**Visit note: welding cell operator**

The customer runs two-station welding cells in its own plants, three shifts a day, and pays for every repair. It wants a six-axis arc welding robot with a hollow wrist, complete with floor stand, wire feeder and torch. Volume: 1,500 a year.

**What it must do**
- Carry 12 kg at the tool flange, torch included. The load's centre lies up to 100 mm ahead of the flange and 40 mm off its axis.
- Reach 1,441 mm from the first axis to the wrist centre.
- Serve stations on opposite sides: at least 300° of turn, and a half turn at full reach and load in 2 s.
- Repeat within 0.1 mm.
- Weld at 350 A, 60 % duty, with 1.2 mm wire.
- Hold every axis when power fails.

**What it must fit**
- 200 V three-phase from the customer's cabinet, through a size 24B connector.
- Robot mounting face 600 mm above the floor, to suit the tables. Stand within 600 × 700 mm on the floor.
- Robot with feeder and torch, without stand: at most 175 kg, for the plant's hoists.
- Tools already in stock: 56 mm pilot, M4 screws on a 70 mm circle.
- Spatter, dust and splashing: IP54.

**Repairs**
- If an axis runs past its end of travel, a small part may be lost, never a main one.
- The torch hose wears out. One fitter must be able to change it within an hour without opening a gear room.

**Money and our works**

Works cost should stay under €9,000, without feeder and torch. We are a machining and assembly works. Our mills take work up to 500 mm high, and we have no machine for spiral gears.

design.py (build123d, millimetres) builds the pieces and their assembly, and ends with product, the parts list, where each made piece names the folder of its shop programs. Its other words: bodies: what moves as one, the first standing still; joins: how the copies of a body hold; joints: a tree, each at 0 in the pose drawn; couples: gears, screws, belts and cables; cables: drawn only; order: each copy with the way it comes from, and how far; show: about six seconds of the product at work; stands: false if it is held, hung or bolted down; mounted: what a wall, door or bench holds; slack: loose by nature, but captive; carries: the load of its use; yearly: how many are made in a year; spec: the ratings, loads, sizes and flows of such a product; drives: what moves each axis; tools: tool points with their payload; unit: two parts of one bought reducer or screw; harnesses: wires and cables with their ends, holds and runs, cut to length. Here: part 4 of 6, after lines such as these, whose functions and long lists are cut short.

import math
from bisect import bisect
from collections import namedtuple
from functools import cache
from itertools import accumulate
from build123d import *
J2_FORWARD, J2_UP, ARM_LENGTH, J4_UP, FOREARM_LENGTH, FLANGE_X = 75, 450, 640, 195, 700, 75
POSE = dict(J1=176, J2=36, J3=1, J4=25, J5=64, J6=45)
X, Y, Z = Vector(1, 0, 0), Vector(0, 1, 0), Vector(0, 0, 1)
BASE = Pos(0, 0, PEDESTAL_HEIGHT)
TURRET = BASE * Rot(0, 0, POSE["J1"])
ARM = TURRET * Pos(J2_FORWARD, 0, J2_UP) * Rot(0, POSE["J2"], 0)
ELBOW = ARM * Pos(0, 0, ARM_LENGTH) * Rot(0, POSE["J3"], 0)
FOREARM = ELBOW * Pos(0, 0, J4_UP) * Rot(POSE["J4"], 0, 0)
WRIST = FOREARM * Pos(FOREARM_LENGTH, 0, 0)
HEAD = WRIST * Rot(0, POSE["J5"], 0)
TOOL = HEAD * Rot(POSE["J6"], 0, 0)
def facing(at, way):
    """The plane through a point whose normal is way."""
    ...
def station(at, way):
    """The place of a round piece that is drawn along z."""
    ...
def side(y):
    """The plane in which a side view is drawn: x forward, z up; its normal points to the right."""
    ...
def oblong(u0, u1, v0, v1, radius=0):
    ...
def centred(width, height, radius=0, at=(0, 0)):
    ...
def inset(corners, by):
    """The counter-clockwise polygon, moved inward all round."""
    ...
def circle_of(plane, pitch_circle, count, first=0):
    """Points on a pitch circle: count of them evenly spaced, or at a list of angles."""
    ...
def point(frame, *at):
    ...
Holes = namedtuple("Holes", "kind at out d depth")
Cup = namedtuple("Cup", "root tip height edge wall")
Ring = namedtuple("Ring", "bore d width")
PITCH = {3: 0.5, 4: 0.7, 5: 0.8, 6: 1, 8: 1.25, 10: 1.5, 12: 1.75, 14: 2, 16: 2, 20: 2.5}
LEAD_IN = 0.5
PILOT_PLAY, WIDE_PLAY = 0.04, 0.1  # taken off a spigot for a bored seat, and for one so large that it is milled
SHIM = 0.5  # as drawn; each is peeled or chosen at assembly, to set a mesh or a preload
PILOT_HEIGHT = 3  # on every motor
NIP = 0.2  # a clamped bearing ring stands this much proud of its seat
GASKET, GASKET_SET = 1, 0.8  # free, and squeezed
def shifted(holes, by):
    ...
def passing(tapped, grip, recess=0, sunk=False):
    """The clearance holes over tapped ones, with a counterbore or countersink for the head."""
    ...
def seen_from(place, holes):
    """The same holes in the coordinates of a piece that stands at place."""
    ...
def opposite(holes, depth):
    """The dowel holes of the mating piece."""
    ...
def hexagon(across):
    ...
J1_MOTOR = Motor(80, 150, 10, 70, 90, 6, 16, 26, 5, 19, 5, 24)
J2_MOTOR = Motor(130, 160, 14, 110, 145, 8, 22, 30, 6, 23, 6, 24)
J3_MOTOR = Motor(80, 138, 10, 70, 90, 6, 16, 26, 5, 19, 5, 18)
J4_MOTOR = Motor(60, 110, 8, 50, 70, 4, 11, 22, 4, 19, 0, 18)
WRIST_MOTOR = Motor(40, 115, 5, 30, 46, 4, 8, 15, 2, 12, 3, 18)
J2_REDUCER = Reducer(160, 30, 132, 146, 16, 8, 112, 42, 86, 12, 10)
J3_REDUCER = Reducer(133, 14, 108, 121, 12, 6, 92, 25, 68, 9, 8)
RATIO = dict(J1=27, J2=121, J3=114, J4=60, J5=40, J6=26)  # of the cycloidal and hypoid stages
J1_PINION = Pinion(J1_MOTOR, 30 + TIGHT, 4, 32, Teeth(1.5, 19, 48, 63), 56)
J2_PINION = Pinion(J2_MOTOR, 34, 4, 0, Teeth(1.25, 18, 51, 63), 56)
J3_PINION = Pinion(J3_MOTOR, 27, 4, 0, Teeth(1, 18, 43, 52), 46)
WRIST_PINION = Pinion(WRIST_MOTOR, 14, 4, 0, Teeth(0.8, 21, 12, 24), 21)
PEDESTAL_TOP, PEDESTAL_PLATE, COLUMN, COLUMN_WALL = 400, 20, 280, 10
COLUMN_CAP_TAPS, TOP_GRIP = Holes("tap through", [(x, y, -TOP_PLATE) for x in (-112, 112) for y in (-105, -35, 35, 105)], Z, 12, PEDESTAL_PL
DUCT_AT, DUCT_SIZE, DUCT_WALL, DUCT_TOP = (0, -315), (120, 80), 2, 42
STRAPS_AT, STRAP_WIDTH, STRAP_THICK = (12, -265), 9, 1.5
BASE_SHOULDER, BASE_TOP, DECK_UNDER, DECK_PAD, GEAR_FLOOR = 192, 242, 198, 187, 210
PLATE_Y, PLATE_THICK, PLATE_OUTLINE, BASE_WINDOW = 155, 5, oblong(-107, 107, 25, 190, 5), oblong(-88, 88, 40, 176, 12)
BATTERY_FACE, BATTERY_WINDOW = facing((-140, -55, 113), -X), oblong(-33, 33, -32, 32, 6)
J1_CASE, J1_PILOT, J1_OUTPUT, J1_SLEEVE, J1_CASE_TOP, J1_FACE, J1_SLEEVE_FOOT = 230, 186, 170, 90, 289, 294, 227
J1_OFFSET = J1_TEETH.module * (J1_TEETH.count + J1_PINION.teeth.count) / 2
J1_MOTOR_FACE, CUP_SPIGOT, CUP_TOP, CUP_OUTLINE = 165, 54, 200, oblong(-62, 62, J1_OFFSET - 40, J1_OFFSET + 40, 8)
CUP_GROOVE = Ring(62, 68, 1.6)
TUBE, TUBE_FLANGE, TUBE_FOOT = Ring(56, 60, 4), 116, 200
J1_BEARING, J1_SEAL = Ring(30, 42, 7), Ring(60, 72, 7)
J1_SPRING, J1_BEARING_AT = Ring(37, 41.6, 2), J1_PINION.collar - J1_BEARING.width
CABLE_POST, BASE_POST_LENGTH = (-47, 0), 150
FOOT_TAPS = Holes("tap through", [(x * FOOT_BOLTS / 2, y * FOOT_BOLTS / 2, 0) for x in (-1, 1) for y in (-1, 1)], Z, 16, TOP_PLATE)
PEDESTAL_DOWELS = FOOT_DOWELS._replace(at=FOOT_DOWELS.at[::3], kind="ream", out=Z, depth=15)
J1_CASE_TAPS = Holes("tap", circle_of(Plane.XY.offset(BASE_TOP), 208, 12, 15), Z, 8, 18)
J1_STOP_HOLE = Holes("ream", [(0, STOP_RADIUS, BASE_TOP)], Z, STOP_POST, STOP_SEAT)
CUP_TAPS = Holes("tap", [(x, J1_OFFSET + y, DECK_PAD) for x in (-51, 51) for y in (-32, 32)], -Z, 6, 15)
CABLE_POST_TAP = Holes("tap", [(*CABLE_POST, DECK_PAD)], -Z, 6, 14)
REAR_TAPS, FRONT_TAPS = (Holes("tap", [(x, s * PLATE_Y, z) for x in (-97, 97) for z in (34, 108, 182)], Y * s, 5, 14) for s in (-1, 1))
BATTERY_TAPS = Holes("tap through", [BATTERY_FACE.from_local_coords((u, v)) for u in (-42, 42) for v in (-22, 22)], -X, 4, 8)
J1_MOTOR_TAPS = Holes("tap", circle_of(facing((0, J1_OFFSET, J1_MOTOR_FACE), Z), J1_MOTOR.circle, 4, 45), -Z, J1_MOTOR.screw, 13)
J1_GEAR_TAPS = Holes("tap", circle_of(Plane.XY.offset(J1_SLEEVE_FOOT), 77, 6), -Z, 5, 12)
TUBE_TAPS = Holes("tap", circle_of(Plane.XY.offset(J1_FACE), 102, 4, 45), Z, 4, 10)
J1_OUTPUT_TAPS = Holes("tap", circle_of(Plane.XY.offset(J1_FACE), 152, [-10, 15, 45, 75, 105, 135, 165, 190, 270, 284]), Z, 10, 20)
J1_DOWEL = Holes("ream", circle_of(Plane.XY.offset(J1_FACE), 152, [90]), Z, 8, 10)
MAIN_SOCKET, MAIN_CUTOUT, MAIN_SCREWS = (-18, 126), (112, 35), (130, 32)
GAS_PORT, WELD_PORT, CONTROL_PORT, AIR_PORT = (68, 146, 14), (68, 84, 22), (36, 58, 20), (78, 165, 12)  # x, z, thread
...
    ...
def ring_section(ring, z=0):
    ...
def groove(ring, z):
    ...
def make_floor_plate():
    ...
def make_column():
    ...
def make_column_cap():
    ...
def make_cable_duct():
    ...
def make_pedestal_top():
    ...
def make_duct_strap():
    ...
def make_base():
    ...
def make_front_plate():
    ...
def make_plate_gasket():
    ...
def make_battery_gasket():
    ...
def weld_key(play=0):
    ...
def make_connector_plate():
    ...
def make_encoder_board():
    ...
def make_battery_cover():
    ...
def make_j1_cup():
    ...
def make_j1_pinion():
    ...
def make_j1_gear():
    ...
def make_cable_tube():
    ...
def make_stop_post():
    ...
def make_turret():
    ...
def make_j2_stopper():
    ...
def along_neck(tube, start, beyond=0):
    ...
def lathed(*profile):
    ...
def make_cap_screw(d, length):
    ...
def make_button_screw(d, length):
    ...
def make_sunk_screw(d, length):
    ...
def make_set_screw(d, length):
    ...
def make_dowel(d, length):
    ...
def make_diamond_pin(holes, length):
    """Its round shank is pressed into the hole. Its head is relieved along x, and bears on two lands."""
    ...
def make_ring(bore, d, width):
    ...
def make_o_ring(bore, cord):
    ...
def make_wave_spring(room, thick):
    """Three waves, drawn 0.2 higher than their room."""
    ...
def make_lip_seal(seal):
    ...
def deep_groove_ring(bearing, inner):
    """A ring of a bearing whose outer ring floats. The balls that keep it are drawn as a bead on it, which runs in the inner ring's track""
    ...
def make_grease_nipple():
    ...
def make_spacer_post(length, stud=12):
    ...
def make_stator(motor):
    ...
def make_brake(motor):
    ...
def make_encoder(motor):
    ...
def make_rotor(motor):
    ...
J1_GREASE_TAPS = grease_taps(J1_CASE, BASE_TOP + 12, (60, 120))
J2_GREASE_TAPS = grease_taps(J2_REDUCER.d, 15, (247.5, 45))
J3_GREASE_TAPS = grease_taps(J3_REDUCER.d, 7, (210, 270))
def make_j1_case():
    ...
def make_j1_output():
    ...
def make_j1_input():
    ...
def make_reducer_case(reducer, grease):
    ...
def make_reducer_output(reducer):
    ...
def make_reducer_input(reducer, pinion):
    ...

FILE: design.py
def make_coupling():
    # The disc packs and the two clamp screws are drawn in one with the hubs
    d, hub, length = COUPLING_D, COUPLING_HUB, COUPLING_LENGTH
    with BuildPart() as coupling:
        turned([(WHEEL_JOURNAL, 0), (d, 0), (d, length), (PINION_TAIL, length), (PINION_TAIL, length - hub), (13, length - hub), (13, hub), (WHEEL_JOURNAL, hub)])
        for z in (hub, length - hub - 1.5):
            groove(Ring(d - 8, d + 1, 1.5), z)
        for z in (0, length - hub):
            add([block(-0.5, 0.5, 0, d, z, z + hub), rod(6, (5, 9, z + hub / 2), X, d)], mode=Mode.SUBTRACT)
            add(station((5, 9, z + hub / 2), X) * make_cap_screw(3, 10))
    return coupling.part


def make_slotted_nut(size):
    """DIN 981, with its narrow face on the bearing."""
    bore, d, width = size
    with BuildPart() as nut:
        turned([(bore, 0), ((bore + d) / 2, 0), (d, 1.2), (d, width), (bore, width)])
        add([Rot(0, 0, 90 * k) * block(d / 2 - 2, d, -d / 16, d / 16, 0, width) for k in range(4)], mode=Mode.SUBTRACT)
    return nut.part


# ---------------------------------------------------------------- bought: connectors and battery holder, drawn from the panel's outer face
def latch_pins():
    """The pins of the socket, over which the hood's levers lock."""
    return [rod(6, (MAIN_SOCKET[0] + u, MAIN_SOCKET[1] + s * 20, 19), Y * s, 6) for u in HOOD_LEVERS for s in (-1, 1)]


def make_main_socket():
    with BuildPart() as socket:
        extrude(outline(centred(140, 43, 3, MAIN_SOCKET)), 4)
        extrude(outline(centred(120, 43, 4, MAIN_SOCKET)), 28)
        extrude(outline(centred(104, 33, 2, MAIN_SOCKET)), -14)
        add(latch_pins())
        drill(*passing(SOCKET_TAPS._replace(at=shifted(SOCKET_TAPS, -PLATE_THICK)), 4))
    return socket.part


def make_main_hood():
    x, z = MAIN_SOCKET
    with BuildPart() as hood:
        add(tapered(centred(120, 43, 6, MAIN_SOCKET), centred(112, 41, 6, MAIN_SOCKET), Plane.XY.offset(28), 70, 4))
        for u in HOOD_GLANDS:
            extrude(outline(hexagon(30), Plane((x + u, z, 98))), 9)
            add(rod(27, (x + u, z, 107), Z, HOOD_END - 107, 15))
        for s in (-1, 1):
            add([block(x + u - 9, x + u + 9, *sorted((z + s * 21.5, z + s * 24.5)), 12, 42) for u in HOOD_LEVERS])
            add([rod(8, (x + u, z + s * 19, 36), Y * s, 8) for u in HOOD_LEVERS])
        add(latch_pins(), mode=Mode.SUBTRACT)
    return hood.part


def make_bulkhead(port, outside, inside):
    """A panel socket or fitting with its hexagon, without the nut."""
    d = port[2]
    with BuildPart() as socket:
        turned([(0, -inside), (d, -inside), (d, outside), (0, outside)])
        extrude(outline(hexagon(d + 4)), 5)
    return socket.part


def make_panel_nut(port, flats=None, height=4):
    with BuildPart() as nut:
        extrude(outline(hexagon(flats or port[2] + 4)), -height)
        add(rod(port[2], (0, 0, 0), -Z, height), mode=Mode.SUBTRACT)
    return nut.part


def lug_tap(terminal):
    return seen_from(terminal.inverse(), [LUG_TAP])[0]


def add_weld_stud(terminal):
    add(terminal * rod(WELD_STUD.d, (0, 0, 0), -Z, WELD_STUD.width))
    drill(lug_tap(terminal))


def make_weld_socket():
    with BuildPart() as socket:
        turned([(0, -WELD_INSIDE), (WELD_PORT[2], -WELD_INSIDE), (WELD_PORT[2], 14), (0, 14)])
        extrude(outline(hexagon(WELD_FLATS)), 5)
        extrude(outline(weld_key()), 0.5 - PLATE_THICK)
        add_weld_stud(SOCKET_TERMINAL)
    return socket.part


def lug_outline():
    return oblong(-LUG_WIDTH / 2, LUG_OFFSET + LUG_WIDTH / 2, -LUG_WIDTH / 2, LUG_WIDTH / 2, LUG_WIDTH / 2 - 1)


def make_weld_lug():
    # The barrel is drawn with the strands that fill it
    with BuildPart() as lug:
        extrude(outline(lug_outline()), LUG_PALM)
        add(rod(LUG_BARREL.d, (LUG_OFFSET, 0, 0), Z, LUG_BARREL.width))
        drill(Holes("drill", LUG_TAP.at, -Z, LUG_WASHER.bore, LUG_PALM))
    return lug.part


def make_lug_boot():
    rim, depth = Plane.XY.offset(-WELD_STUD.width), WELD_STUD.width + LUG_PALM + LUG_WASHER.width + LUG_TAP.d + 1
    with BuildPart() as boot:
        extrude(outline(inset(lug_outline(), -BOOT_WALL), rim), depth + BOOT_WALL)
        fillet(boot.edges().group_by(Axis.Z)[-1], 2)
        add(rod(LUG_BARREL.d + 2 * BOOT_WALL, (LUG_OFFSET, 0, 0), Z, LUG_BARREL.width))
        extrude(outline(inset(lug_outline(), BOOT_LIP), rim), WELD_STUD.width, mode=Mode.SUBTRACT)
        extrude(outline(lug_outline()), depth - WELD_STUD.width, mode=Mode.SUBTRACT)
        add(rod(LUG_BARREL.d + 0.6, (LUG_OFFSET, 0, 0), Z, LUG_BARREL.width), mode=Mode.SUBTRACT)
    return boot.part


def make_battery_holder():
    with BuildPart() as holder:
        extrude(outline(HOLDER_OUTLINE), HOLDER_FLANGE)
        extrude(outline(centred(64, 62, 6)), HOLDER_DEPTH, both=True)
        for v in CELL_ROWS:
            add(prism(centred(CELL_LENGTH, CELL_D + 0.1, 0, (0, v)), Plane.XY.offset(CELL_AXIS - CELL_D / 2), CELL_D), mode=Mode.SUBTRACT)
        drill(*seen_from(BATTERY_FACE.location, passing(BATTERY_TAPS, HOLDER_FLANGE)))
    return holder.part


def make_cell():
    return lathed((0, 0), (13.5, 0), (CELL_D, 0.5), (CELL_D, 48.8), (13.5, 49.3), (5.1, 49.3), (5.1, CELL_LENGTH), (0, CELL_LENGTH))


def make_j1_grommet():
    bore, hole, height = J1_GROMMET
    return lathed((hole - 5, -height), (hole + 0.8, -height), (hole + 0.8, -1), (hole - 1, 0), (46, 0), (bore + 2.5, 12), (bore, 12), (bore, 10.5), (44, -2.5), (hole - 5, -2.5))


def make_arm_cap():
    d = CORE_HOLE.d + 0.8
    return lathed((d - 5, -13), (d - 2, -13), (d, -11), (d, 0, 1), (0, 0), (0, -2.5), (d - 5, -2.5))


def make_grommet():
    bore, d, lip = GROMMET
    return lathed((bore, -2), (lip, -2), (lip, 0), (d, 0), (d, PLATE), (lip, PLATE), (lip - 3, PLATE + 3), (bore, PLATE + 3))


def make_j4_grommet():
    d = J4_CABLE_HOLE.d + 0.6
    return lathed((d - 4, -8), (d - 2, -8), (d, -6.5), (d, 0), (d + 4, 0), (d + 3, 1.5), (J4_CABLES, 1.5), (J4_CABLES, 0), (d - 4, 0))


def make_forearm_grommet():
    """Its membrane is drawn as it lies round the cables."""
    x, _, rise = CLIP_AT
    with BuildPart() as grommet:
        extrude(outline(FOREARM_CABLE_HOLE), INNER_PLATE_THICK)
        for z in (-GROMMET_LIP, INNER_PLATE_THICK):
            extrude(outline(inset(FOREARM_CABLE_HOLE, -1.5), Plane.XY.offset(z)), GROMMET_LIP)
        extrude(outline(inset(FOREARM_CABLE_HOLE, 1.5)), INNER_PLATE_THICK + GROMMET_LIP, mode=Mode.SUBTRACT)
        with Locations(station((x + CLIP_WIDTH / 2, 0, rise - WRIST_CABLE_BEND), Y)):
            Torus(WRIST_CABLE_BEND, WRIST_CABLES / 2, mode=Mode.SUBTRACT)
    return grommet.part


def make_cable_clip():
    x, _, rise = CLIP_AT
    with BuildPart() as clip:
        with BuildSketch(Plane.YZ.offset(x - CLIP_WIDTH / 2)):
            add(outline(oblong(0, CLIP_TAP.at[0][1] + 5, INNER_PLATE_THICK, INNER_PLATE_THICK + CLIP_FOOT)))
            with Locations((0, rise)):
                Circle(rise - INNER_PLATE_THICK - 0.2)
                Circle(WRIST_CABLES / 2, mode=Mode.SUBTRACT)
        extrude(amount=CLIP_WIDTH)
        drill(*passing(CLIP_TAP, CLIP_FOOT))
    return clip.part


# ---------------------------------------------------------------- bought: wire feeder and torch parts
# Of the feeder's inside only the rolls behind the window are drawn, and they stand still
FEEDER_WINDOW, FEEDER_LATCH = oblong(-246, -122, 174, 240, 14), (-182, FEEDER_DOOR, 162)
FEEDER_CASE_SCREWS = [*(((x, FEEDER[2], z), -Y) for x, z in ((-275, 194), (-185, 212), (-95, 194))), ((FEEDER[0], -59, 199), -X)]
FEED_ROLLS = [(x, J4_UP + z) for x in (-210, -158) for z in (-15.5, 15.5)]


def make_feeder_case():
    x0, x1, y0, y1, z0, z1 = FEEDER
    with BuildPart() as case:
        extrude(outline([(y0 + 16, z0, 4), (y1, z0, 0), (y1, z1, 0), (y0, z1, 8), (y0, z0 + 22, 4)], Plane.YZ.offset(x0)), x1 - x0)
        add(block(x0 + 3, x1 - 3, -8, y1, z0 + 18, z1 - 3), mode=Mode.SUBTRACT)
        add([prism(centred(66, 5, 2, (x, z)), side(y0), -3) for x in (-226, -144) for z in (196, 210, 224, 238)], mode=Mode.SUBTRACT)
        add(rod(24, (x0, 0, J4_UP), -X, 36, 5))
        add([station(p, out) * make_button_screw(4, 6) for p, out in FEEDER_CASE_SCREWS])
        add(rod(12, (x1, 0, J4_UP), -X, 3), mode=Mode.SUBTRACT)
        add([spun([(0, 0), (10, 0), (10, 22), (16, 22), (16, 27), (0, 27)], facing((x, -8, z), Y)) for x, z in FEED_ROLLS])
        add_weld_stud(FEEDER_TERMINAL)
        drill(FEEDER_TAPS)
    return case.part


def make_feeder_door():
    x0, x1, _, y1, z0, z1 = FEEDER
    door = Cup(oblong(x0, x1, z0 + 6, z1, 8), oblong(x0 + 3, x1 - 3, z0 + 9, z1 - 3, 8), y1 - FEEDER_DOOR, 5, 2)
    with BuildPart() as panel:
        add(side(y1).location * (cup_outside(door) - cup_inside(door)))
        extrude(outline(FEEDER_WINDOW, side(FEEDER_DOOR)), 2, mode=Mode.SUBTRACT)
        add(rod(16, FEEDER_LATCH, -Y, 2), mode=Mode.SUBTRACT)
    return panel.part


def make_feeder_latch():
    return lathed((0, -5), (22, -5), (22, -2), (16, -2), (16, 0), (28, 0), (28, 7), (24, 9), (0, 9))


def make_feeder_window():
    with BuildPart() as pane:
        extrude(outline(FEEDER_WINDOW, side(FEEDER_DOOR)), 2)
    return pane.part


def make_feeder_outlet():
    with BuildPart() as outlet:
        extrude(outline(centred(40, 44, 4), Plane.XY.offset(8)), 20)
        revolve(half_section([(0, -40), (6, -40), (15, -14), (15, -3), (12, -3), (12, 0), (26, 0), (26, 8), (0, 8)]), Axis.Z)
        add(rod(16, (0, 0, 28), -Z, 18), mode=Mode.SUBTRACT)
    return outlet.part


def make_collision_sensor():
    # Its brass socket, the insulation round it and the case are drawn as one
    spigot, thread, (cone, start), room = SENSOR_SPIGOT - PILOT_PLAY, UNION_THREAD, NECK_CONE[0], SENSOR_REAR + SWIVEL.width
    collar, step, inlet = SWIVEL_COLLAR.d + 0.2, SWIVEL_THREAD.end + SWIVEL_COLLAR.width + 0.1, Plane.XY.rotated((0, 0, AIR_INLET_ANGLE)).offset(198)
    with BuildPart() as torch:
        turned([(SWIVEL_THREAD.d, SENSOR_REAR), (spigot, SENSOR_REAR), (spigot, MOUNT_END), (MOUNT_D, MOUNT_END), (MOUNT_D, SENSOR_FLANGE - 2), (MOUNT_D - 4, SENSOR_FLANGE), (62, SENSOR_FLANGE),
                (58, 171), (56, 196), (61, 197), (61, 205), (46, 207), (46, thread.start - 1), (thread.d, thread.start - 1), (thread.d, thread.end), *NECK_CONE[::-1], (cone, start - 1),
                (NECK.d, start - 3), (NECK.d, SOCKET_FLOOR), (SWIVEL.bore, SOCKET_FLOOR), (SWIVEL.bore, room), (SWIVEL.d, room),
                (SWIVEL.d, step), (collar, step), (collar, SWIVEL_THREAD.end), (SWIVEL_THREAD.d, SWIVEL_THREAD.end)])
        extrude(outline([(24, -13, 0), (AIR_INLET + 6, -6, 5), (AIR_INLET + 6, 6, 5), (24, 13, 0)], inlet), 6)
        add(inlet.location * Pos(AIR_INLET, 0, 0) * spun([(0, -16), (6, -16), (6, -11), (9, -10), (9, 0), (0, 0)]))
        drill(*passing(SENSOR_TAPS, 3.5, 4.5), opposite(SENSOR_DOWEL, 5.5), NECK_DOWEL)
    return torch.part


def make_cable_swivel():
    with BuildPart() as pin:
        turned(ring_section(SWIVEL._replace(d=SWIVEL.d - PILOT_PLAY), SENSOR_REAR))
        turned(ring_section(SWIVEL_COLLAR, SWIVEL_THREAD.end))
        groove(*SWIVEL_GROOVE)
    return pin.part


def make_swivel_nut():
    (mouth, d, head), bore, thread = SWIVEL_NUT, SWIVEL.d + 0.2, SWIVEL_THREAD
    with BuildPart() as nut:
        turned([(mouth, thread.start - head), (d, thread.start - head), (d, thread.start), (thread.d, thread.start), (thread.d, thread.end - 0.1), (bore, thread.end - 0.1),
                (bore, thread.start + 2), (mouth, thread.start)])
        extrude(outline(centred(d - 4, d + 1)), thread.end, mode=Mode.INTERSECT)
    return nut.part


def make_neck_nut():
    thread, bore = UNION_THREAD, NECK_COLLAR.d + 0.4
    with BuildPart() as nut:
        turned([(thread.d, thread.start), (50, thread.start), (50, 258), (36, 264), (29, SENSOR_END), (bore, SENSOR_END), (bore, NECK_SHOULDER), (thread.d, NECK_SHOULDER)])
        add([rod(7, p, Z, 28) for p in circle_of(Plane.XY.offset(226), 54, 10)], mode=Mode.SUBTRACT)
    return nut.part


def make_nozzle_insulator():
    bore, d, _ = NECK_JACKET
    return lathed((d, -10), (d + 2, -10), (24, -8), (24, 4), (d, 4), (d, 0), (bore, 0), (bore, -JACKET_SHORT), (d, -JACKET_SHORT))


def make_diffuser():
    with BuildPart() as diffuser:
        revolve(half_section([(7.5, -12), (NECK_THREAD, -12), (NECK_THREAD, 0), (20, 0), (20, 4), (18, 4), (18, 18), (13, 20), (13, 36), (6, 36), (6, 26), (7.5, 26)]), Axis.Z)
        add([rod(2.5, Vector(0, 0, 23) - way * 10, way, 20) for way in (X, Y)], mode=Mode.SUBTRACT)
    return diffuser.part


def make_neck_liner():
    """Shut in between the tip and the torch body, on which its nipple bears; the gas passes the nipple's flats."""
    with BuildPart() as liner:
        with BuildSketch(Plane.YZ.offset(SOCKET_FLOOR)):
            Circle(NECK.bore / 2 - 0.1)
            Rectangle(NECK.bore, LINER.d + 1, mode=Mode.INTERSECT)
            Circle(LINER.d / 2 - 0.5, mode=Mode.SUBTRACT)
        extrude(amount=6)
        add(along_neck(LINER, SENSOR_REAR, TIP_REAR))
    return liner.part


def make_guide_bush():
    (bore, d, length), socket = GUIDE_BUSH, GUIDE_TUBE.d + 0.2
    return lathed((socket, -BUSH_SOCKET), (d, -BUSH_SOCKET), (d, length, 0.4), (d - 1.8, length, 0.4), (bore, length / 2, BUSH_FLARE), (bore, 0), (socket, 0))


def make_contact_tip():
    return lathed((1.4, TIP_REAR + 2), (2.6, TIP_REAR), (6, TIP_REAR), (6, 36), (8, 36), (8, 56), (5, 62), (1.4, 62))


def make_gas_nozzle():
    return lathed((18, 4), (24, 4), (24, 44), (20, 64), (16, 64), (19, 44), (19, 17), (18, 16))


def make_torch_plug():
    start, d = FEEDER[1] + 12, TORCH_PLUG_D
    return lathed((0, start), (16, start), (16, start + 16), (d, start + 16), (d, 28), (d + 2, 29), (d + 2, TORCH_PLUG_END - 2), (d, TORCH_PLUG_END), (0, TORCH_PLUG_END))


# ---------------------------------------------------------------- where the copies stand
def seats(frame, rise, *tables):
    """The places of screws or pins whose origin lies rise above the mouths of their holes."""
    return [frame * station(p, holes.out) for holes in tables for p in shifted(holes, rise)]


def diamond_seat(frame, holes, round_fit):
    """The place of a diamond pin in the last of these holes, with its x toward the round dowel or pilot."""
    return [frame * Plane(shifted(holes, -holes.depth)[-1], Vector(round_fit) - holes.at[-1], holes.out).location]


def placed(name, piece):
    return [place * piece for place in PLACES[name]]


def copies(*names):
    return [copy for name in names for copy in ([f"{name}-{k + 1}" for k in range(len(PLACES[name]))] if name in PLACES else [name])]


def threads(*tables):
    return [{"male": False, "d": h.d, "pitch": PITCH[h.d], "from": Vector(p), "to": q} for h in tables for p, q in zip(h.at, shifted(h, -h.depth))]


def male(d, start, end, pitch=None):
    return {"male": True, "d": d, "pitch": pitch or PITCH[d], "from": [0, 0, start], "to": [0, 0, end]}


def female(*sizes):
    return {**male(*sizes), "male": False}


YELLOW, DARK = "#f2d200 paint", "#2e3236 paint"
J1_MOTOR_NAME = "AC servo motor 200 V 1 kW, 3.2 N m, 5000 rpm, flange 80, oil-tight at the shaft, with brake and absolute encoder"
J2_MOTOR_NAME = "AC servo motor 200 V 1.8 kW, 7.2 N m to 2400 rpm, 5000 rpm at most, flange 130, oil-tight at the shaft, with brake and absolute encoder"
J3_MOTOR_NAME = "AC servo motor 200 V 750 W, 2.4 N m, 5000 rpm, flange 80, oil-tight at the shaft, with brake and absolute encoder"
J4_MOTOR_NAME = "AC servo motor 200 V 400 W, 1.27 N m, 5000 rpm, flange 60, oil-tight at the shaft, with brake and absolute encoder"
WRIST_MOTOR_NAME = "AC servo motor 200 V 150 W, 0.48 N m, 6700 rpm at most, flange 40, IP67, oil-tight at the shaft, with brake and absolute encoder"

J1_REDUCER_NAME = "hollow cycloidal reducer 230 mm, 27:1, 490 N m, with main bearings"
J2_REDUCER_NAME = "cycloidal reducer 160 mm, 121:1, 500 N m at 15 rpm, 690 N m under 5 rpm, 1250 N m peak, with main bearings"
J3_REDUCER_NAME = "cycloidal reducer 133 mm, 114:1, 245 N m, 610 N m peak, with main bearings"
CONNECTOR_NAME = "heavy-duty connector set 24B, 64 pins and earth, 500 V 16 A: bulkhead socket, hood with levers and two glands"
TORCH_BODY_NAME = "insulated torch body 350 A with collision switch: cone socket, union nut, rotary power pin with two signal rings and insulating ring nut"
FEEDER_NAME = "robot wire feeder 24 V with four rolls and gas valve"
J4_HYPOID_NAME, J5_HYPOID_NAME, J6_HYPOID_NAME = (f"hypoid reducer set {RATIO[axis]}:1, lapped ring gear and pinion" for axis in ("J4", "J5", "J6"))

AT_J1, AT_J2, AT_J3, AT_J4 = BASE * Pos(0, J1_OFFSET, J1_MOTOR_FACE), TURRET * J2_DRIVE, ELBOW * J3_DRIVE, ELBOW * J4_DRIVE
AT_J5, AT_J6 = (FOREARM * place for place in WRIST_DRIVES)
J1_WHEEL, J1_SHAFT = BASE * Rot(0, 0, 90), AT_J1 * Rot(0, 0, 180 / J1_PINION.teeth.count - 90)
MESH_ANGLES = [math.degrees(math.atan2(s * (MOTOR_Z - SHAFT_Z), MOTOR_Y - SHAFT_Y)) for s in (1, -1)]
WRIST_SHAFTS = [FOREARM * line * Rot(0, 0, angle) for line, angle in zip(SHAFT_LINES, MESH_ANGLES)]
WRIST_ROTORS = [place * Rot(0, 0, angle + 180 / WRIST_PINION.teeth.count) for place, angle in zip((AT_J5, AT_J6), MESH_ANGLES)]
J4_FIXED, J4_TURNING, J5_TURNING, J6_FIXED, J6_TURNING = ELBOW * J4_LINE, FOREARM * ON_X, HEAD * ON_Y, HEAD * ON_X, TOOL * ON_X
CROSS_SHAFT = J5_TURNING * Rot(0, 0, 180 / MITRE_TEETH - POSE["J6"])
CAPS = [WRIST * station((0, -J5_ROLLER, 0), Y), J6_FIXED * Pos(0, 0, J6_CAP)]
BARS = [TURRET * TURRET_BAR, *(ARM * bar for bar in ARM_BARS), ELBOW * ELBOW_BAR]
PANEL, FRONT_PANEL, BATTERY = (BASE * place * Pos(0, 0, GASKET_SET) for place in (REAR.location, Rot(0, 0, 180) * REAR.location, BATTERY_FACE.location))
BATTERY_LID, UNDER_IT = BATTERY * Pos(0, 0, HOLDER_FLANGE + GASKET_SET), Pos(0, 0, -(GASKET + GASKET_SET) / 2)
BOARD = BASE * station((BOARD_AT[0], BOARD_STANDOFF - PLATE_Y - GASKET_SET - PLATE_THICK, BOARD_AT[1]), Y)
TERMINALS = [PANEL * Pos(*WELD_PORT[:2], PLATE_THICK) * SOCKET_TERMINAL, ELBOW * FEEDER_TERMINAL]

PLACES = {
    "Floor plate": [Pos()],
    "Column": [Pos(0, 0, PEDESTAL_PLATE)],
    "Column cap": [BASE],
    "Cable duct": [Pos(*DUCT_AT, PEDESTAL_PLATE)],
    "Duct strap": [BASE * Pos(*DUCT_AT, z) for z in STRAPS_AT],
    "Pedestal top": [BASE],
    "Pedestal screw": seats(BASE, TOP_GRIP, COLUMN_CAP_TAPS),
    "Foot dowel": seats(BASE, -15, PEDESTAL_DOWELS)[:1],
    "Foot diamond dowel": diamond_seat(BASE, PEDESTAL_DOWELS, PEDESTAL_DOWELS.at[0]),
    "Base": [BASE],
    "Foot bolt": seats(BASE, 16, FOOT_TAPS),
    "J1 stator": [AT_J1],
    "J1 rotor": [J1_SHAFT],
    "J1 brake": [AT_J1],
    "J1 encoder": [AT_J1],
    "J1 motor ring": [AT_J1 * Pos(0, 0, -0.6)],
    "J1 cup": [BASE],
    "J1 motor screw": seats(BASE, J1_MOTOR.flange, J1_MOTOR_TAPS),
    "J1 bearing spring": [AT_J1 * Pos(0, 0, J1_BEARING_AT - J1_SPRING.width)],
    "J1 pinion bearing outer ring": [AT_J1 * Pos(0, 0, J1_BEARING_AT)],
    "J1 pinion bearing inner ring": [AT_J1 * Pos(0, 0, J1_BEARING_AT)],
    "J1 pinion": [J1_SHAFT],
    "J1 pinion screw": [J1_SHAFT * Pos(0, 0, J1_PINION.head)],
    "J1 cup ring": [BASE * Pos(0, J1_OFFSET, DECK_PAD - CUP_GROOVE.width / 2)],
    "J1 cup screw": seats(BASE, DECK_PAD - J1_MOTOR_FACE, CUP_TAPS),
    "Base cable post": seats(BASE, 0, CABLE_POST_TAP),
    "J1 tube seal": [BASE * Pos(0, 0, GEAR_FLOOR - J1_SEAL.width)],
    "J1 reducer case": [BASE],
    "J1 reducer output": [TURRET],
    "J1 reducer input": [J1_WHEEL],
    "J1 case ring": [BASE * Pos(0, 0, BASE_TOP - 4.7)],
    "J1 gear": [J1_WHEEL],
    "J1 gear screw": seats(J1_WHEEL, 8, J1_GEAR_TAPS),
    "J1 case screw": seats(BASE, 36, J1_CASE_TAPS),
    "J1 grease nipple": seats(BASE, 0, J1_GREASE_TAPS[0]),
    "J1 grease plug": seats(BASE, 0.5, J1_GREASE_TAPS[1]),
    "Cable tube": [TURRET],
    "Tube ring": [TURRET * Pos(0, 0, TUBE_GROOVE[1] + 1.3)],
    "Tube screw": seats(TURRET, TUBE.width, TUBE_TAPS),
    "Stop post": seats(BASE, 0, J1_STOP_HOLE),
    "Connector plate": [PANEL],
    "Front plate": [FRONT_PANEL],
    "Plate gasket": [PANEL * UNDER_IT, FRONT_PANEL * UNDER_IT],
    "Connector plate screw": seats(BASE, GASKET_SET + PLATE_THICK, REAR_TAPS),
    "Front plate screw": seats(BASE, GASKET_SET + PLATE_THICK, FRONT_TAPS),
    "Main socket": [PANEL * Pos(0, 0, PLATE_THICK)],
    "Socket screw": seats(PANEL, 4, SOCKET_TAPS),
    "Main plug": [PANEL * Pos(0, 0, PLATE_THICK)],
    "Gas fitting": [PANEL * Pos(*GAS_PORT[:2], PLATE_THICK)],
    "Gas fitting nut": [PANEL * Pos(*GAS_PORT[:2], 0)],
    "Weld socket": [PANEL * Pos(*WELD_PORT[:2], PLATE_THICK)],
    "Weld socket nut": [PANEL * Pos(*WELD_PORT[:2], 0)],
    "Weld lug": [*TERMINALS],
    "Terminal washer": [place * Pos(0, 0, LUG_PALM) for place in TERMINALS],
    "Terminal screw": [place * Pos(0, 0, LUG_PALM + LUG_WASHER.width) for place in TERMINALS],
    "Terminal boot": [*TERMINALS],
    "Control socket": [PANEL * Pos(*CONTROL_PORT[:2], PLATE_THICK)],
    "Control socket nut": [PANEL * Pos(*CONTROL_PORT[:2], 0)],
    "Air port plug": [PANEL * Pos(*AIR_PORT[:2], PLATE_THICK)],
    "Air port plug nut": [PANEL * Pos(*AIR_PORT[:2], 0)],
    "Earth screw": seats(PANEL, 0, EARTH_TAP),
    "Panel cable post": seats(PANEL, 0, PANEL_POST_TAP),
    "Option screw": seats(PANEL, 0, OPTION_TAPS),
    "Board standoff": [BOARD * Pos(u, v, -BOARD_STANDOFF) for u, v in BOARD_HOLES],
    "Encoder board": [BOARD],
    "Board screw": [BOARD * Pos(u, v, BOARD_THICK) for u, v in BOARD_HOLES],
    "Battery holder": [BATTERY],
    "Cell": [BATTERY * Pos(-CELL_LENGTH / 2 * (-1) ** k, v, CELL_AXIS) * Rot(0, 90 * (-1) ** k, 0) for k, v in enumerate(CELL_ROWS)],
    "Battery cover": [BATTERY_LID],
    "Battery gasket": [BATTERY * UNDER_IT, BATTERY_LID * UNDER_IT],
    "Battery screw": seats(BASE, 2 * GASKET_SET + HOLDER_FLANGE + EAR, BATTERY_TAPS),
    "J1 dowel": diamond_seat(TURRET, J1_DOWEL, (0, 0, J1_FACE)),
    "Turret": [TURRET],
    "J1 grommet": [TURRET * Pos(0, 0, TURRET_DECK)],
    "Turret screw": seats(TURRET, 25, J1_OUTPUT_TAPS),
    "Lug screw": seats(TURRET, 0, LUG_TAPS),
    "J2 stopper": seats(TURRET, 0, *J2_STOPPER_TAPS),
    "J2 reducer case": [TURRET * J2_CASE],
    "J2 reducer output": [ARM * ARM_J2],
    "J2 reducer input": [TURRET * J2_CASE],
    "J2 case ring": [TURRET * J2_CASE * Pos(0, 0, -6.7)],
    "J2 case screw": seats(TURRET, J2_REDUCER.flange, case_taps(J2_REDUCER, J2_CASE)),
    "J2 grease nipple": seats(TURRET * J2_CASE, 0, J2_GREASE_TAPS[0]),
    "J2 grease plug": seats(TURRET * J2_CASE, 0.5, J2_GREASE_TAPS[1]),
    "J2 stator": [AT_J2],
    "J2 rotor": [AT_J2],
    "J2 brake": [AT_J2],
    "J2 encoder": [AT_J2],
    "J2 motor ring": [AT_J2 * Pos(0, 0, -0.6)],
    "J2 pinion": [AT_J2],
    "J2 pinion screw": [AT_J2 * Pos(0, 0, J2_PINION.head)],
    "J2 motor screw": seats(TURRET, J2_MOTOR.flange, motor_taps(J2_MOTOR, J2_DRIVE)),
    "J2 dowel": diamond_seat(ARM, output_dowel(J2_REDUCER, ARM_J2), point(ARM_J2, 0, 0, J2_REDUCER.face)),
    "J2 output washer": seats(ARM, ARM_ENDS[0][2], output_taps(J2_REDUCER, ARM_J2)),
    "J2 output screw": seats(ARM, ARM_ENDS[0][2] + WASHERS[10].width, output_taps(J2_REDUCER, ARM_J2)),
    "J3 reducer case": [ELBOW * J3_CASE],
    "J3 reducer output": [ARM * ARM_J3],
    "J3 reducer input": [ELBOW * J3_CASE],
    "J3 case ring": [ELBOW * J3_CASE * Pos(0, 0, -6.7)],
    "J3 case screw": seats(ELBOW, J3_REDUCER.flange, case_taps(J3_REDUCER, J3_CASE)),
    "J3 grease nipple": seats(ELBOW * J3_CASE, 0, J3_GREASE_TAPS[0]),
    "J3 grease plug": seats(ELBOW * J3_CASE, 0.5, J3_GREASE_TAPS[1]),
    "J3 stator": [AT_J3],
    "J3 rotor": [AT_J3],
    "J3 brake": [AT_J3],
    "J3 encoder": [AT_J3],
    "J3 motor ring": [AT_J3 * Pos(0, 0, -0.6)],
    "J3 pinion": [AT_J3],
    "J3 pinion screw": [AT_J3 * Pos(0, 0, J3_PINION.head)],
    "J3 motor screw": seats(ELBOW, J3_MOTOR.flange, motor_taps(J3_MOTOR, J3_DRIVE)),
    "J3 dowel": diamond_seat(ARM, output_dowel(J3_REDUCER, ARM_J3), point(ARM_J3, 0, 0, J3_REDUCER.face)),
    "J3 output washer": seats(ARM, ARM_ENDS[1][2], output_taps(J3_REDUCER, ARM_J3)),
    "J3 output screw": seats(ARM, ARM_ENDS[1][2] + WASHERS[8].width, output_taps(J3_REDUCER, ARM_J3)),
    "Shoulder shell": [TURRET * SHELL_PLACE],
    "Shell screw": seats(TURRET, SHELL_PAD, *SHELL_TAPS),
    "Lifting eye": seats(TURRET, 0, EYE_TAP),
    "Lower arm": [ARM],
    "Arm plug": seats(ARM, 0, ARM_PLUG_TAPS),
    "Arm cap": seats(ARM, -4, CORE_HOLE),
    "J2 striker": seats(ARM, 0, J2_STRIKER_HOLE),
    "Cable bar": [*BARS],
    "Bar screw": [bar * Pos(x, 0, BAR_THICK) for bar in BARS for x in BAR_HOLES],
    "Elbow housing": [ELBOW],
    "J3 motor cover": [ELBOW * J3_COVER_PLACE],
    "J3 cover screw": seats(ELBOW, EAR, J3_COVER_TAPS),
    "J4 shaft": [J4_TURNING],
    "J4 ring gear": [J4_TURNING],
    "J4 hypoid pinion": [AT_J4],
    "J4 gear screw": seats(J4_TURNING, 10, J4_GEAR_TAPS),
    "J4 bearing outer ring": [J4_FIXED * Pos(0, 0, x) for x in J4_BEARINGS_AT],
    "J4 bearing inner ring": [J4_FIXED * Pos(0, 0, x) for x in J4_BEARINGS_AT],
    "J4 shim": [J4_FIXED * Pos(0, 0, J4_BEARINGS_AT[1] - SHIM)],
    "J4 ring nut": [J4_TURNING],
    "J4 rear cover": [J4_FIXED],
    "J4 cover ring": [J4_FIXED * Pos(0, 0, REAR_COVER_GROOVE[1] + 1.3)],
    "Rear cover dowel": seats(ELBOW, -8, REAR_COVER_DOWELS)[:1],
    "Rear cover diamond dowel": diamond_seat(ELBOW, REAR_COVER_DOWELS, REAR_COVER_DOWELS.at[0]),
    "Rear cover screw": seats(ELBOW, 6.5, REAR_COVER_TAPS),
    "J4 seal ring": [J4_FIXED],
    "J4 front ring": [J4_FIXED * Pos(0, 0, BARREL_FRONT - 0.6)],
    "Seal ring screw": seats(ELBOW, 11.5, SEAL_RING_TAPS),
    "J4 seal": [J4_FIXED * station((0, 0, J4_RING_FRONT - 1), -Z)],
    "J4 rear seal": [J4_FIXED * Pos(0, 0, J4_REAR + LEAD_IN)],
    "J4 grease nipple": seats(J4_FIXED, 0, REAR_GREASE_TAP),
    "J4 grease plug": seats(ELBOW, 0, J4_GREASE_TAP),
    "J4 stator": [AT_J4],
    "J4 rotor": [AT_J4],
    "J4 brake": [AT_J4],
    "J4 encoder": [AT_J4],
    "J4 motor ring": [AT_J4 * Pos(0, 0, -0.6)],
    "J4 pinion bearing outer ring": [AT_J4 * Pos(0, 0, J4_PINION_SHOULDER)],
    "J4 pinion bearing inner ring": [AT_J4 * Pos(0, 0, J4_PINION_SHOULDER)],
    "J4 thrust ring": [AT_J4 * Pos(0, 0, PILOT_HEIGHT)],
    "J4 pinion shim": [AT_J4 * Pos(0, 0, z) for z in (J4_PINION_SHOULDER - SHIM, J4_PINION_FRONT)],
    "J4 pinion nut": [AT_J4 * Pos(0, 0, J4_PINION_FRONT)],
    "J4 circlip": [J4_TURNING * Pos(0, 0, J4_CIRCLIP_AT)],
    "J4 motor screw": seats(ELBOW, J4_MOTOR.flange, motor_taps(J4_MOTOR, J4_DRIVE)),
    "J4 motor cover": [ELBOW * J4_FACE],
    "J4 cover screw": seats(ELBOW, EAR, J4_COVER_TAPS),
    "Elbow side plate": [ELBOW * side(CASE_Y).location],
    "Side plate screw": seats(ELBOW, PLATE, SIDE_TAPS),
    "J3 stopper": [ARM * J3_STOPPER_PLACE],
    "J3 stop pin": seats(ARM, -J3_STOP_HOLES.depth, J3_STOP_HOLES),
    "J3 striker pin": seats(ELBOW, -J3_STRIKER_HOLE.depth, J3_STRIKER_HOLE),
    "Entry plate": [ELBOW * ENTRY_FACE],
    "Grommet": [ELBOW * ENTRY_FACE],
    "J4 grommet": seats(ELBOW, 0, J4_CABLE_HOLE),
    "Entry plate screw": seats(ELBOW, PLATE, ENTRY_TAPS),
    "Service plate": [ELBOW * SERVICE_FACE],
    "Service plate screw": seats(ELBOW, PLATE, SERVICE_TAPS),
    "Elbow cable post": seats(ELBOW, 0, ELBOW_BAR_TAPS),
    "Forearm": [FOREARM],
    "J4 dowel": seats(J4_TURNING, -8, J4_DOWELS)[:1],
    "J4 diamond dowel": diamond_seat(J4_TURNING, J4_DOWELS, J4_DOWELS.at[0]),
    "Forearm screw": seats(J4_TURNING, ROOT_FLANGE - FOREARM_ROOT, J4_SHAFT_TAPS),
    "Flank screw": seats(FOREARM, 0, *FLANK_TAPS),
    "Root plug": seats(FOREARM, 0, *ROOT_PLUG_TAPS),
    "Forearm cover": [FOREARM],
    "Forearm cover screw": [*seats(FOREARM, COVER_PAD, *FOREARM_COVER_TAPS), *seats(FOREARM, INNER_PLATE_THICK + COVER_WALL, COVER_FOOT_TAPS)],
    "Forearm plate": [FOREARM * INNER_PLATE_PLACE],
    "Forearm plate screw": seats(FOREARM, INNER_PLATE_THICK, *INNER_PLATE_TAPS),
    "Forearm grommet": [FOREARM * INNER_PLATE_PLACE],
    "Cable clip": [FOREARM * INNER_PLATE_PLACE],
    "Clip screw": seats(FOREARM * INNER_PLATE_PLACE, CLIP_FOOT, CLIP_TAP),
    "Wrist stator": [AT_J5, AT_J6],
    "Wrist rotor": [*WRIST_ROTORS],
    "Wrist brake": [AT_J5, AT_J6],
    "Wrist encoder": [AT_J5, AT_J6],
    "Wrist motor ring": [place * Pos(0, 0, -0.6) for place in (AT_J5, AT_J6)],
    "Wrist pinion": [*WRIST_ROTORS],
    "Wrist pinion screw": [place * Pos(0, 0, WRIST_PINION.head) for place in WRIST_ROTORS],
    "Wrist motor screw": seats(FOREARM, WRIST_MOTOR.flange, *WRIST_MOTOR_TAPS),
    "Wrist motor plate": [FOREARM],
    "Wrist gearbox": [FOREARM],
    "Gearbox dowel": seats(FOREARM, -5, MOTOR_PLATE_DOWELS)[:1],
    "Gearbox diamond dowel": diamond_seat(FOREARM, GEARBOX_DOWELS, GEARBOX_DOWELS.at[0]),
    "Gearbox screw": seats(FOREARM, GEARBOX_GRIP, MOTOR_PLATE_TAPS),
    "Gearbox foot screw": seats(FOREARM, GEARBOX_FOOT_THICK, GEARBOX_TAPS),
    "Gearbox foot dowel": seats(FOREARM, -5, GEARBOX_FOOT_DOWELS)[:1],
    "Gearbox foot diamond dowel": diamond_seat(FOREARM, GEARBOX_FOOT_DOWELS, GEARBOX_FOOT_DOWELS.at[0]),
    "Gearbox grease plug": seats(FOREARM, 0, GEARBOX_GREASE_TAPS),
    "Spur wheel": [*WRIST_SHAFTS],
    "Wheel bearing outer ring": [place * Pos(0, 0, x) for place in WRIST_SHAFTS for x in (GEARBOX_X - WHEEL_BEARING.width, GEARBOX_FLOOR)],
    "Wheel bearing inner ring": [place * Pos(0, 0, x) for place in WRIST_SHAFTS for x in (GEARBOX_X - WHEEL_BEARING.width, GEARBOX_FLOOR)],
    "Wheel bearing spring": [FOREARM * line * Pos(0, 0, DRIVE_SHAFT_START - WHEEL_SPRING.width) for line in SHAFT_LINES],
    "Drive shaft": [*WRIST_SHAFTS],
    "Shaft seal": [FOREARM * line * station((0, 0, GEARBOX_FRONT - LEAD_IN), -Z) for line in SHAFT_LINES],
    "Shaft coupling": [FOREARM * line * Pos(0, 0, COUPLING_X) for line in SHAFT_LINES],
    "J5 hypoid pinion": [WRIST_SHAFTS[0]],
    "J6 hypoid pinion": [WRIST_SHAFTS[1]],
    "Pinion bearing outer ring": [place * Pos(0, 0, x) for place in WRIST_SHAFTS for x in PINION_BEARINGS_AT],
    "Pinion bearing inner ring": [place * Pos(0, 0, x) for place in WRIST_SHAFTS for x in PINION_BEARINGS_AT],
    "Bearing spacer": [place * Pos(0, 0, PINION_BEARINGS_AT[1] + PINION_BEARING.width) for place in WRIST_SHAFTS],
    "Inner spacer": [place * Pos(0, 0, PINION_BEARINGS_AT[1] + PINION_BEARING.width) for place in WRIST_SHAFTS],
    "Pinion shim": [place * Pos(0, 0, FOREARM_END + x) for x in (PINION_SEAT - SHIM, 0) for place in WRIST_SHAFTS],
    "Lock nut": [place * station((0, 0, PINION_BEARINGS_AT[1]), -Z) for place in WRIST_SHAFTS],
    "Wrist housing": [WRIST],
    "J5 stop post": seats(WRIST, 0, J5_STOP_HOLE),
    "Wrist dowel": seats(FOREARM, -6, WRIST_DOWELS)[:1],
    "Wrist diamond dowel": diamond_seat(FOREARM, WRIST_DOWELS, WRIST_DOWELS.at[0]),
    "Wrist screw": seats(FOREARM, FOREARM_END - END_FLANGE, WRIST_TAPS),
    "Wrist cover": [WRIST * ON_Y],
    "Wrist cover ring": [WRIST * ON_Y * Pos(0, 0, LID_GROOVE[1] + 1)],
    "Wrist cover screw": seats(WRIST, 4, LID_TAPS),
    "Wrist grease nipple": seats(WRIST * ON_Y, 0, LID_GREASE_TAP),
    "Wrist grease plug": seats(WRIST * ON_Y, 0, LID_OUTLET_TAP),
    "J5 bearing inner ring": [J5_TURNING * Pos(0, 0, J5_ROLLER)],
    "J5 bearing outer ring": [J5_TURNING * Pos(0, 0, J5_ROLLER)],
    "Crossed roller outer ring": [J6_FIXED * Pos(0, 0, J6_ROLLER)],
    "Crossed roller inner ring": [J6_FIXED * Pos(0, 0, J6_ROLLER)],
    "Cap ring": [CAPS[1] * Pos(0, 0, -CAP_RECESS - 0.4)],
    "Bearing cap": [CAPS[1]],
    "Wrist seal": [CAPS[1] * station((0, 0, CAP.width - 1.5), -Z)],
    "J5 cap ring": [CAPS[0] * Pos(0, 0, -CAP_RECESS - 0.4)],
    "J5 bearing cap": [CAPS[0]],
    "J5 seal": [CAPS[0] * station((0, 0, J5_CAP.width - 1.5), -Z)],

    "J5 cap screw": seats(WRIST, RING_PROUD + CAP_GRIP, J5_CAP_TAPS),
    "J5 hub": [J5_TURNING],
    "J5 gear shim": [J5_TURNING],
    "J5 ring gear": [J5_TURNING],
    "J5 gear screw": seats(J5_TURNING, NIP + J5_GEAR_WEB, J5_GEAR_TAPS),
    "J5 gear dowel": seats(J5_TURNING, -7, J5_GEAR_DOWELS),
    "Cross bearing outer ring": [J5_TURNING * Pos(0, 0, y) for y in CROSS_BEARINGS_AT],
    "Cross bearing inner ring": [J5_TURNING * Pos(0, 0, y) for y in CROSS_BEARINGS_AT],
    "Cross spacer": [CROSS_SHAFT * Pos(0, 0, CROSS_BEARINGS_AT[0] + CROSS_BEARING.width)],
    "Mitre pinion": [CROSS_SHAFT],
    "Cross shim": [CROSS_SHAFT * Pos(0, 0, y) for y in (CROSS_BEARINGS_AT[0] - SHIM, J5_HUB_END)],
    "J6 ring gear": [CROSS_SHAFT],
    "Cross washer": [CROSS_SHAFT * Pos(0, 0, CROSS_SHAFT_END + 0.5)],
    "Cross screw": [CROSS_SHAFT * Pos(0, 0, CROSS_SHAFT_END + 3)],
    "Wrist head": [HEAD],
    "Head ring": [J5_TURNING * Pos(0, 0, J5_HUB_FACE - 0.4), J6_FIXED * Pos(0, 0, HEAD_FRONT - 0.4)],
    "Head screw": seats(J5_TURNING, 14.5, HUB_TAPS),
    "Head grease plug": seats(HEAD, -0.5, *HEAD_GREASE_TAPS),
    "Sleeve seal": [J6_FIXED * Pos(0, 0, HEAD_INSIDE)],
    "Wrist liner": [J6_FIXED],
    "Liner screw": seats(HEAD, BELL_FLANGE.width, LINER_TAPS),
    "J6 bearing ring": [J6_FIXED],
    "J6 cap screw": seats(HEAD, J6_CAP - HEAD_FRONT + CAP_GRIP, J6_CAP_TAPS),
    "Tool flange": [J6_TURNING],
    "J6 ring nut": [J6_TURNING],
    "Mitre ring": [J6_TURNING],
    "Flange dowel": seats(J6_TURNING, -5, FLANGE_DOWEL),
    "Torch insulator": [J6_TURNING],
    "Insulator screw": seats(J6_TURNING, 7, FLANGE_TAPS)[::2],
    "Mount dowel": seats(J6_TURNING, -5, MOUNT_DOWEL),
    "Torch mount": [J6_TURNING],
    "Mount screw": seats(J6_TURNING, 30, MOUNT_TAPS),
    "Sensor dowel": seats(J6_TURNING, -5, SENSOR_DOWEL),
    "Collision sensor": [J6_TURNING],
    "Sensor screw": seats(J6_TURNING, 3.5, SENSOR_TAPS),
    "Cable swivel": [J6_TURNING],
    "Swivel ring": [J6_TURNING * Pos(0, 0, SWIVEL_GROOVE[1] + 1.3)],
    "Swivel nut": [J6_TURNING],
    "Neck dowel": seats(J6_TURNING, -5, NECK_DOWEL),
    "Torch neck": [TOOL],
    "Neck plug": [J6_TURNING],
    "Neck ring": [J6_TURNING * Pos(0, 0, NECK_PLUG_GROOVE[1] + 1)],
    "Neck insulation": [TOOL],
    "Neck jacket": [TOOL],
    "Neck collar": [J6_TURNING * Pos(0, 0, COLLAR_START)],
    "Neck nut": [J6_TURNING],
    "Neck liner": [TOOL],
    "Nozzle insulator": [TOOL * NECK_END],
    "Diffuser": [TOOL * NECK_END],
    "Contact tip": [TOOL * NECK_END],
    "Gas nozzle": [TOOL * NECK_END],
    "Feeder bracket": [ELBOW],
    "Guide stay": [J4_FIXED * Pos(0, 0, STAY_X)],
    "Stay cable post": seats(J4_FIXED * Pos(0, 0, STAY_X), 0, STAY_POST_TAP),
    "Guide tube": [J4_FIXED * Pos(0, 0, GUIDE_START)],
    "Guide bush": [J4_FIXED * station((0, 0, GUIDE_START), -Z), J4_FIXED * Pos(0, 0, GUIDE_START + GUIDE_TUBE.width)],
    "Bracket screw": seats(ELBOW, BRACKET_THICK, BRACKET_TAPS),
    "Feeder insulator": seats(ELBOW, 0, BRACKET_TOP_HOLES[1]),
    "Insulating washer": seats(ELBOW, FEEDER[4] - ELBOW_TOP, FEEDER_TAPS),
    "Feeder washer": seats(ELBOW, FEEDER[4] - ELBOW_TOP + INSULATING_WASHER.width, FEEDER_TAPS),
    "Feeder screw": seats(ELBOW, FEEDER[4] - ELBOW_TOP + INSULATING_WASHER.width + FEEDER_WASHER.width, FEEDER_TAPS),
    "Feeder case": [ELBOW],
    "Feeder door": [ELBOW],
    "Feeder window": [ELBOW],
    "Feeder latch": [ELBOW * station(FEEDER_LATCH, Y)],
    "Feed roll": [ELBOW * station((x, -8, z), Y) for x, z in FEED_ROLLS],
    "Feeder outlet": [J4_FIXED * Pos(0, 0, FEEDER[1])],
    "Torch plug": [J4_FIXED],
}

if __name__ == "__main__":
    assembly = Compound(children=[
        *placed("Floor plate", make_floor_plate()),  # Floor plate
        *placed("Column", make_column()),  # Column
        *placed("Column cap", make_column_cap()),  # Column cap
        *placed("Cable duct", make_cable_duct()),  # Cable duct
        *placed("Duct strap", make_duct_strap()),  # Duct strap
        *placed("Pedestal top", make_pedestal_top()),  # Pedestal top
        *placed("Pedestal screw", make_cap_screw(12, 30)),  # Pedestal screw
        *placed("Foot dowel", make_dowel(10, 30)),  # Foot dowel
        *placed("Foot diamond dowel", make_diamond_pin(PEDESTAL_DOWELS, 30)),  # Foot diamond dowel
        *placed("Base", make_base()),  # Base
        *placed("Foot bolt", make_cap_screw(16, 35)),  # Foot bolt
        *placed("J1 stator", make_stator(J1_MOTOR)),  # J1 stator
        *placed("J1 rotor", make_rotor(J1_MOTOR)),  # J1 rotor
        *placed("J1 brake", make_brake(J1_MOTOR)),  # J1 brake
        *placed("J1 encoder", make_encoder(J1_MOTOR)),  # J1 encoder
        *placed("J1 motor ring", make_o_ring(72.5, 1.5)),  # J1 motor ring
        *placed("J1 cup", make_j1_cup()),  # J1 cup
        *placed("J1 motor screw", make_cap_screw(6, 20)),  # J1 motor screw
        *placed("J1 bearing spring", make_wave_spring(J1_SPRING, 0.4)),  # J1 bearing spring
        *placed("J1 pinion bearing outer ring", deep_groove_ring(J1_BEARING, inner=False)),  # J1 pinion bearing outer ring
        *placed("J1 pinion bearing inner ring", deep_groove_ring(J1_BEARING, inner=True)),  # J1 pinion bearing inner ring
        *placed("J1 pinion", make_j1_pinion()),  # J1 pinion
        *placed("J1 pinion screw", make_cap_screw(5, 40)),  # J1 pinion screw
        *placed("J1 cup ring", make_o_ring(63, 2)),  # J1 cup ring
        *placed("J1 cup screw", make_cap_screw(6, 35)),  # J1 cup screw
        *placed("Base cable post", make_spacer_post(BASE_POST_LENGTH)),  # Base cable post
        *placed("J1 tube seal", make_lip_seal(J1_SEAL)),  # J1 tube seal
        *placed("J1 reducer case", make_j1_case()),  # J1 reducer case
        *placed("J1 reducer output", make_j1_output()),  # J1 reducer output
        *placed("J1 reducer input", make_j1_input()),  # J1 reducer input
        *placed("J1 case ring", make_o_ring(182.5, 2)),  # J1 case ring
        *placed("J1 gear", make_j1_gear()),  # J1 gear
        *placed("J1 gear screw", make_cap_screw(5, 16)),  # J1 gear screw
        *placed("J1 case screw", make_cap_screw(8, 50)),  # J1 case screw
        *placed("J1 grease nipple", make_grease_nipple()),  # J1 grease nipple
        *placed("J1 grease plug", make_set_screw(6, 6)),  # J1 grease plug
        *placed("Cable tube", make_cable_tube()),  # Cable tube
        *placed("Tube ring", make_o_ring(86.5, 2)),  # Tube ring
        *placed("Tube screw", make_sunk_screw(4, 12)),  # Tube screw
        *placed("Stop post", make_stop_post()),  # Stop post
        *placed("Connector plate", make_connector_plate()),  # Connector plate
        *placed("Front plate", make_front_plate()),  # Front plate
        *placed("Plate gasket", make_plate_gasket()),  # Plate gasket
        *placed("Connector plate screw", make_cap_screw(5, 16)),  # Connector plate screw
        *placed("Front plate screw", make_cap_screw(5, 16)),  # Front plate screw
        *placed("Main socket", make_main_socket()),  # Main socket
        *placed("Socket screw", make_cap_screw(4, 8)),  # Socket screw
        *placed("Main plug", make_main_hood()),  # Main plug
        *placed("Gas fitting", make_bulkhead(GAS_PORT, 30, 18)),  # Gas fitting
        *placed("Gas fitting nut", make_panel_nut(GAS_PORT)),  # Gas fitting nut
        *placed("Weld socket", make_weld_socket()),  # Weld socket
        *placed("Weld socket nut", make_panel_nut(WELD_PORT, WELD_FLATS, WELD_NUT)),  # Weld socket nut
        *placed("Weld lug", make_weld_lug()),  # Weld lug
        *placed("Terminal washer", make_ring(*LUG_WASHER)),  # Terminal washer
        *placed("Terminal screw", make_cap_screw(10, 20)),  # Terminal screw
        *placed("Terminal boot", make_lug_boot()),  # Terminal boot
        *placed("Control socket", make_bulkhead(CONTROL_PORT, 14, 14)),  # Control socket
        *placed("Control socket nut", make_panel_nut(CONTROL_PORT)),  # Control socket nut
        *placed("Air port plug", make_bulkhead(AIR_PORT, 18, 10)),  # Air port plug
        *placed("Air port plug nut", make_panel_nut(AIR_PORT)),  # Air port plug nut
        *placed("Earth screw", make_cap_screw(5, 6)),  # Earth screw
        *placed("Panel cable post", make_spacer_post(PANEL_POST_LENGTH, 6)),  # Panel cable post
        *placed("Option screw", make_button_screw(4, 6)),  # Option screw
        *placed("Board standoff", make_ring(3, 4.2, BOARD_STANDOFF)),  # Board standoff
        *placed("Encoder board", make_encoder_board()),  # Encoder board
        *placed("Board screw", make_cap_screw(3, 6)),  # Board screw
        *placed("Battery holder", make_battery_holder()),  # Battery holder
        *placed("Cell", make_cell()),  # Cell
        *placed("Battery cover", make_battery_cover()),  # Battery cover
        *placed("Battery gasket", make_battery_gasket()),  # Battery gasket
        *placed("Battery screw", make_button_screw(4, 12)),  # Battery screw
        *placed("J1 dowel", make_diamond_pin(J1_DOWEL, 20)),  # J1 dowel
        *placed("Turret", make_turret()),  # Turret
        *placed("J1 grommet", make_j1_grommet()),  # J1 grommet
        *placed("Turret screw", make_cap_screw(10, 40)),  # Turret screw
        *placed("Lug screw", make_cap_screw(8, 10)),  # Lug screw
        *placed("J2 stopper", make_j2_stopper()),  # J2 stopper
        *placed("J2 reducer case", make_reducer_case(J2_REDUCER, J2_GREASE_TAPS)),  # J2 reducer case
        *placed("J2 reducer output", make_reducer_output(J2_REDUCER)),  # J2 reducer output
        *placed("J2 reducer input", make_reducer_input(J2_REDUCER, J2_PINION)),  # J2 reducer input
        *placed("J2 case ring", make_o_ring(128.5, 2)),  # J2 case ring
        *placed("J2 case screw", make_cap_screw(8, 45)),  # J2 case screw
        *placed("J2 grease nipple", make_grease_nipple()),  # J2 grease nipple
        *placed("J2 grease plug", make_set_screw(6, 6)),  # J2 grease plug
        *placed("J2 stator", make_stator(J2_MOTOR)),  # J2 stator
        *placed("J2 rotor", make_rotor(J2_MOTOR)),  # J2 rotor
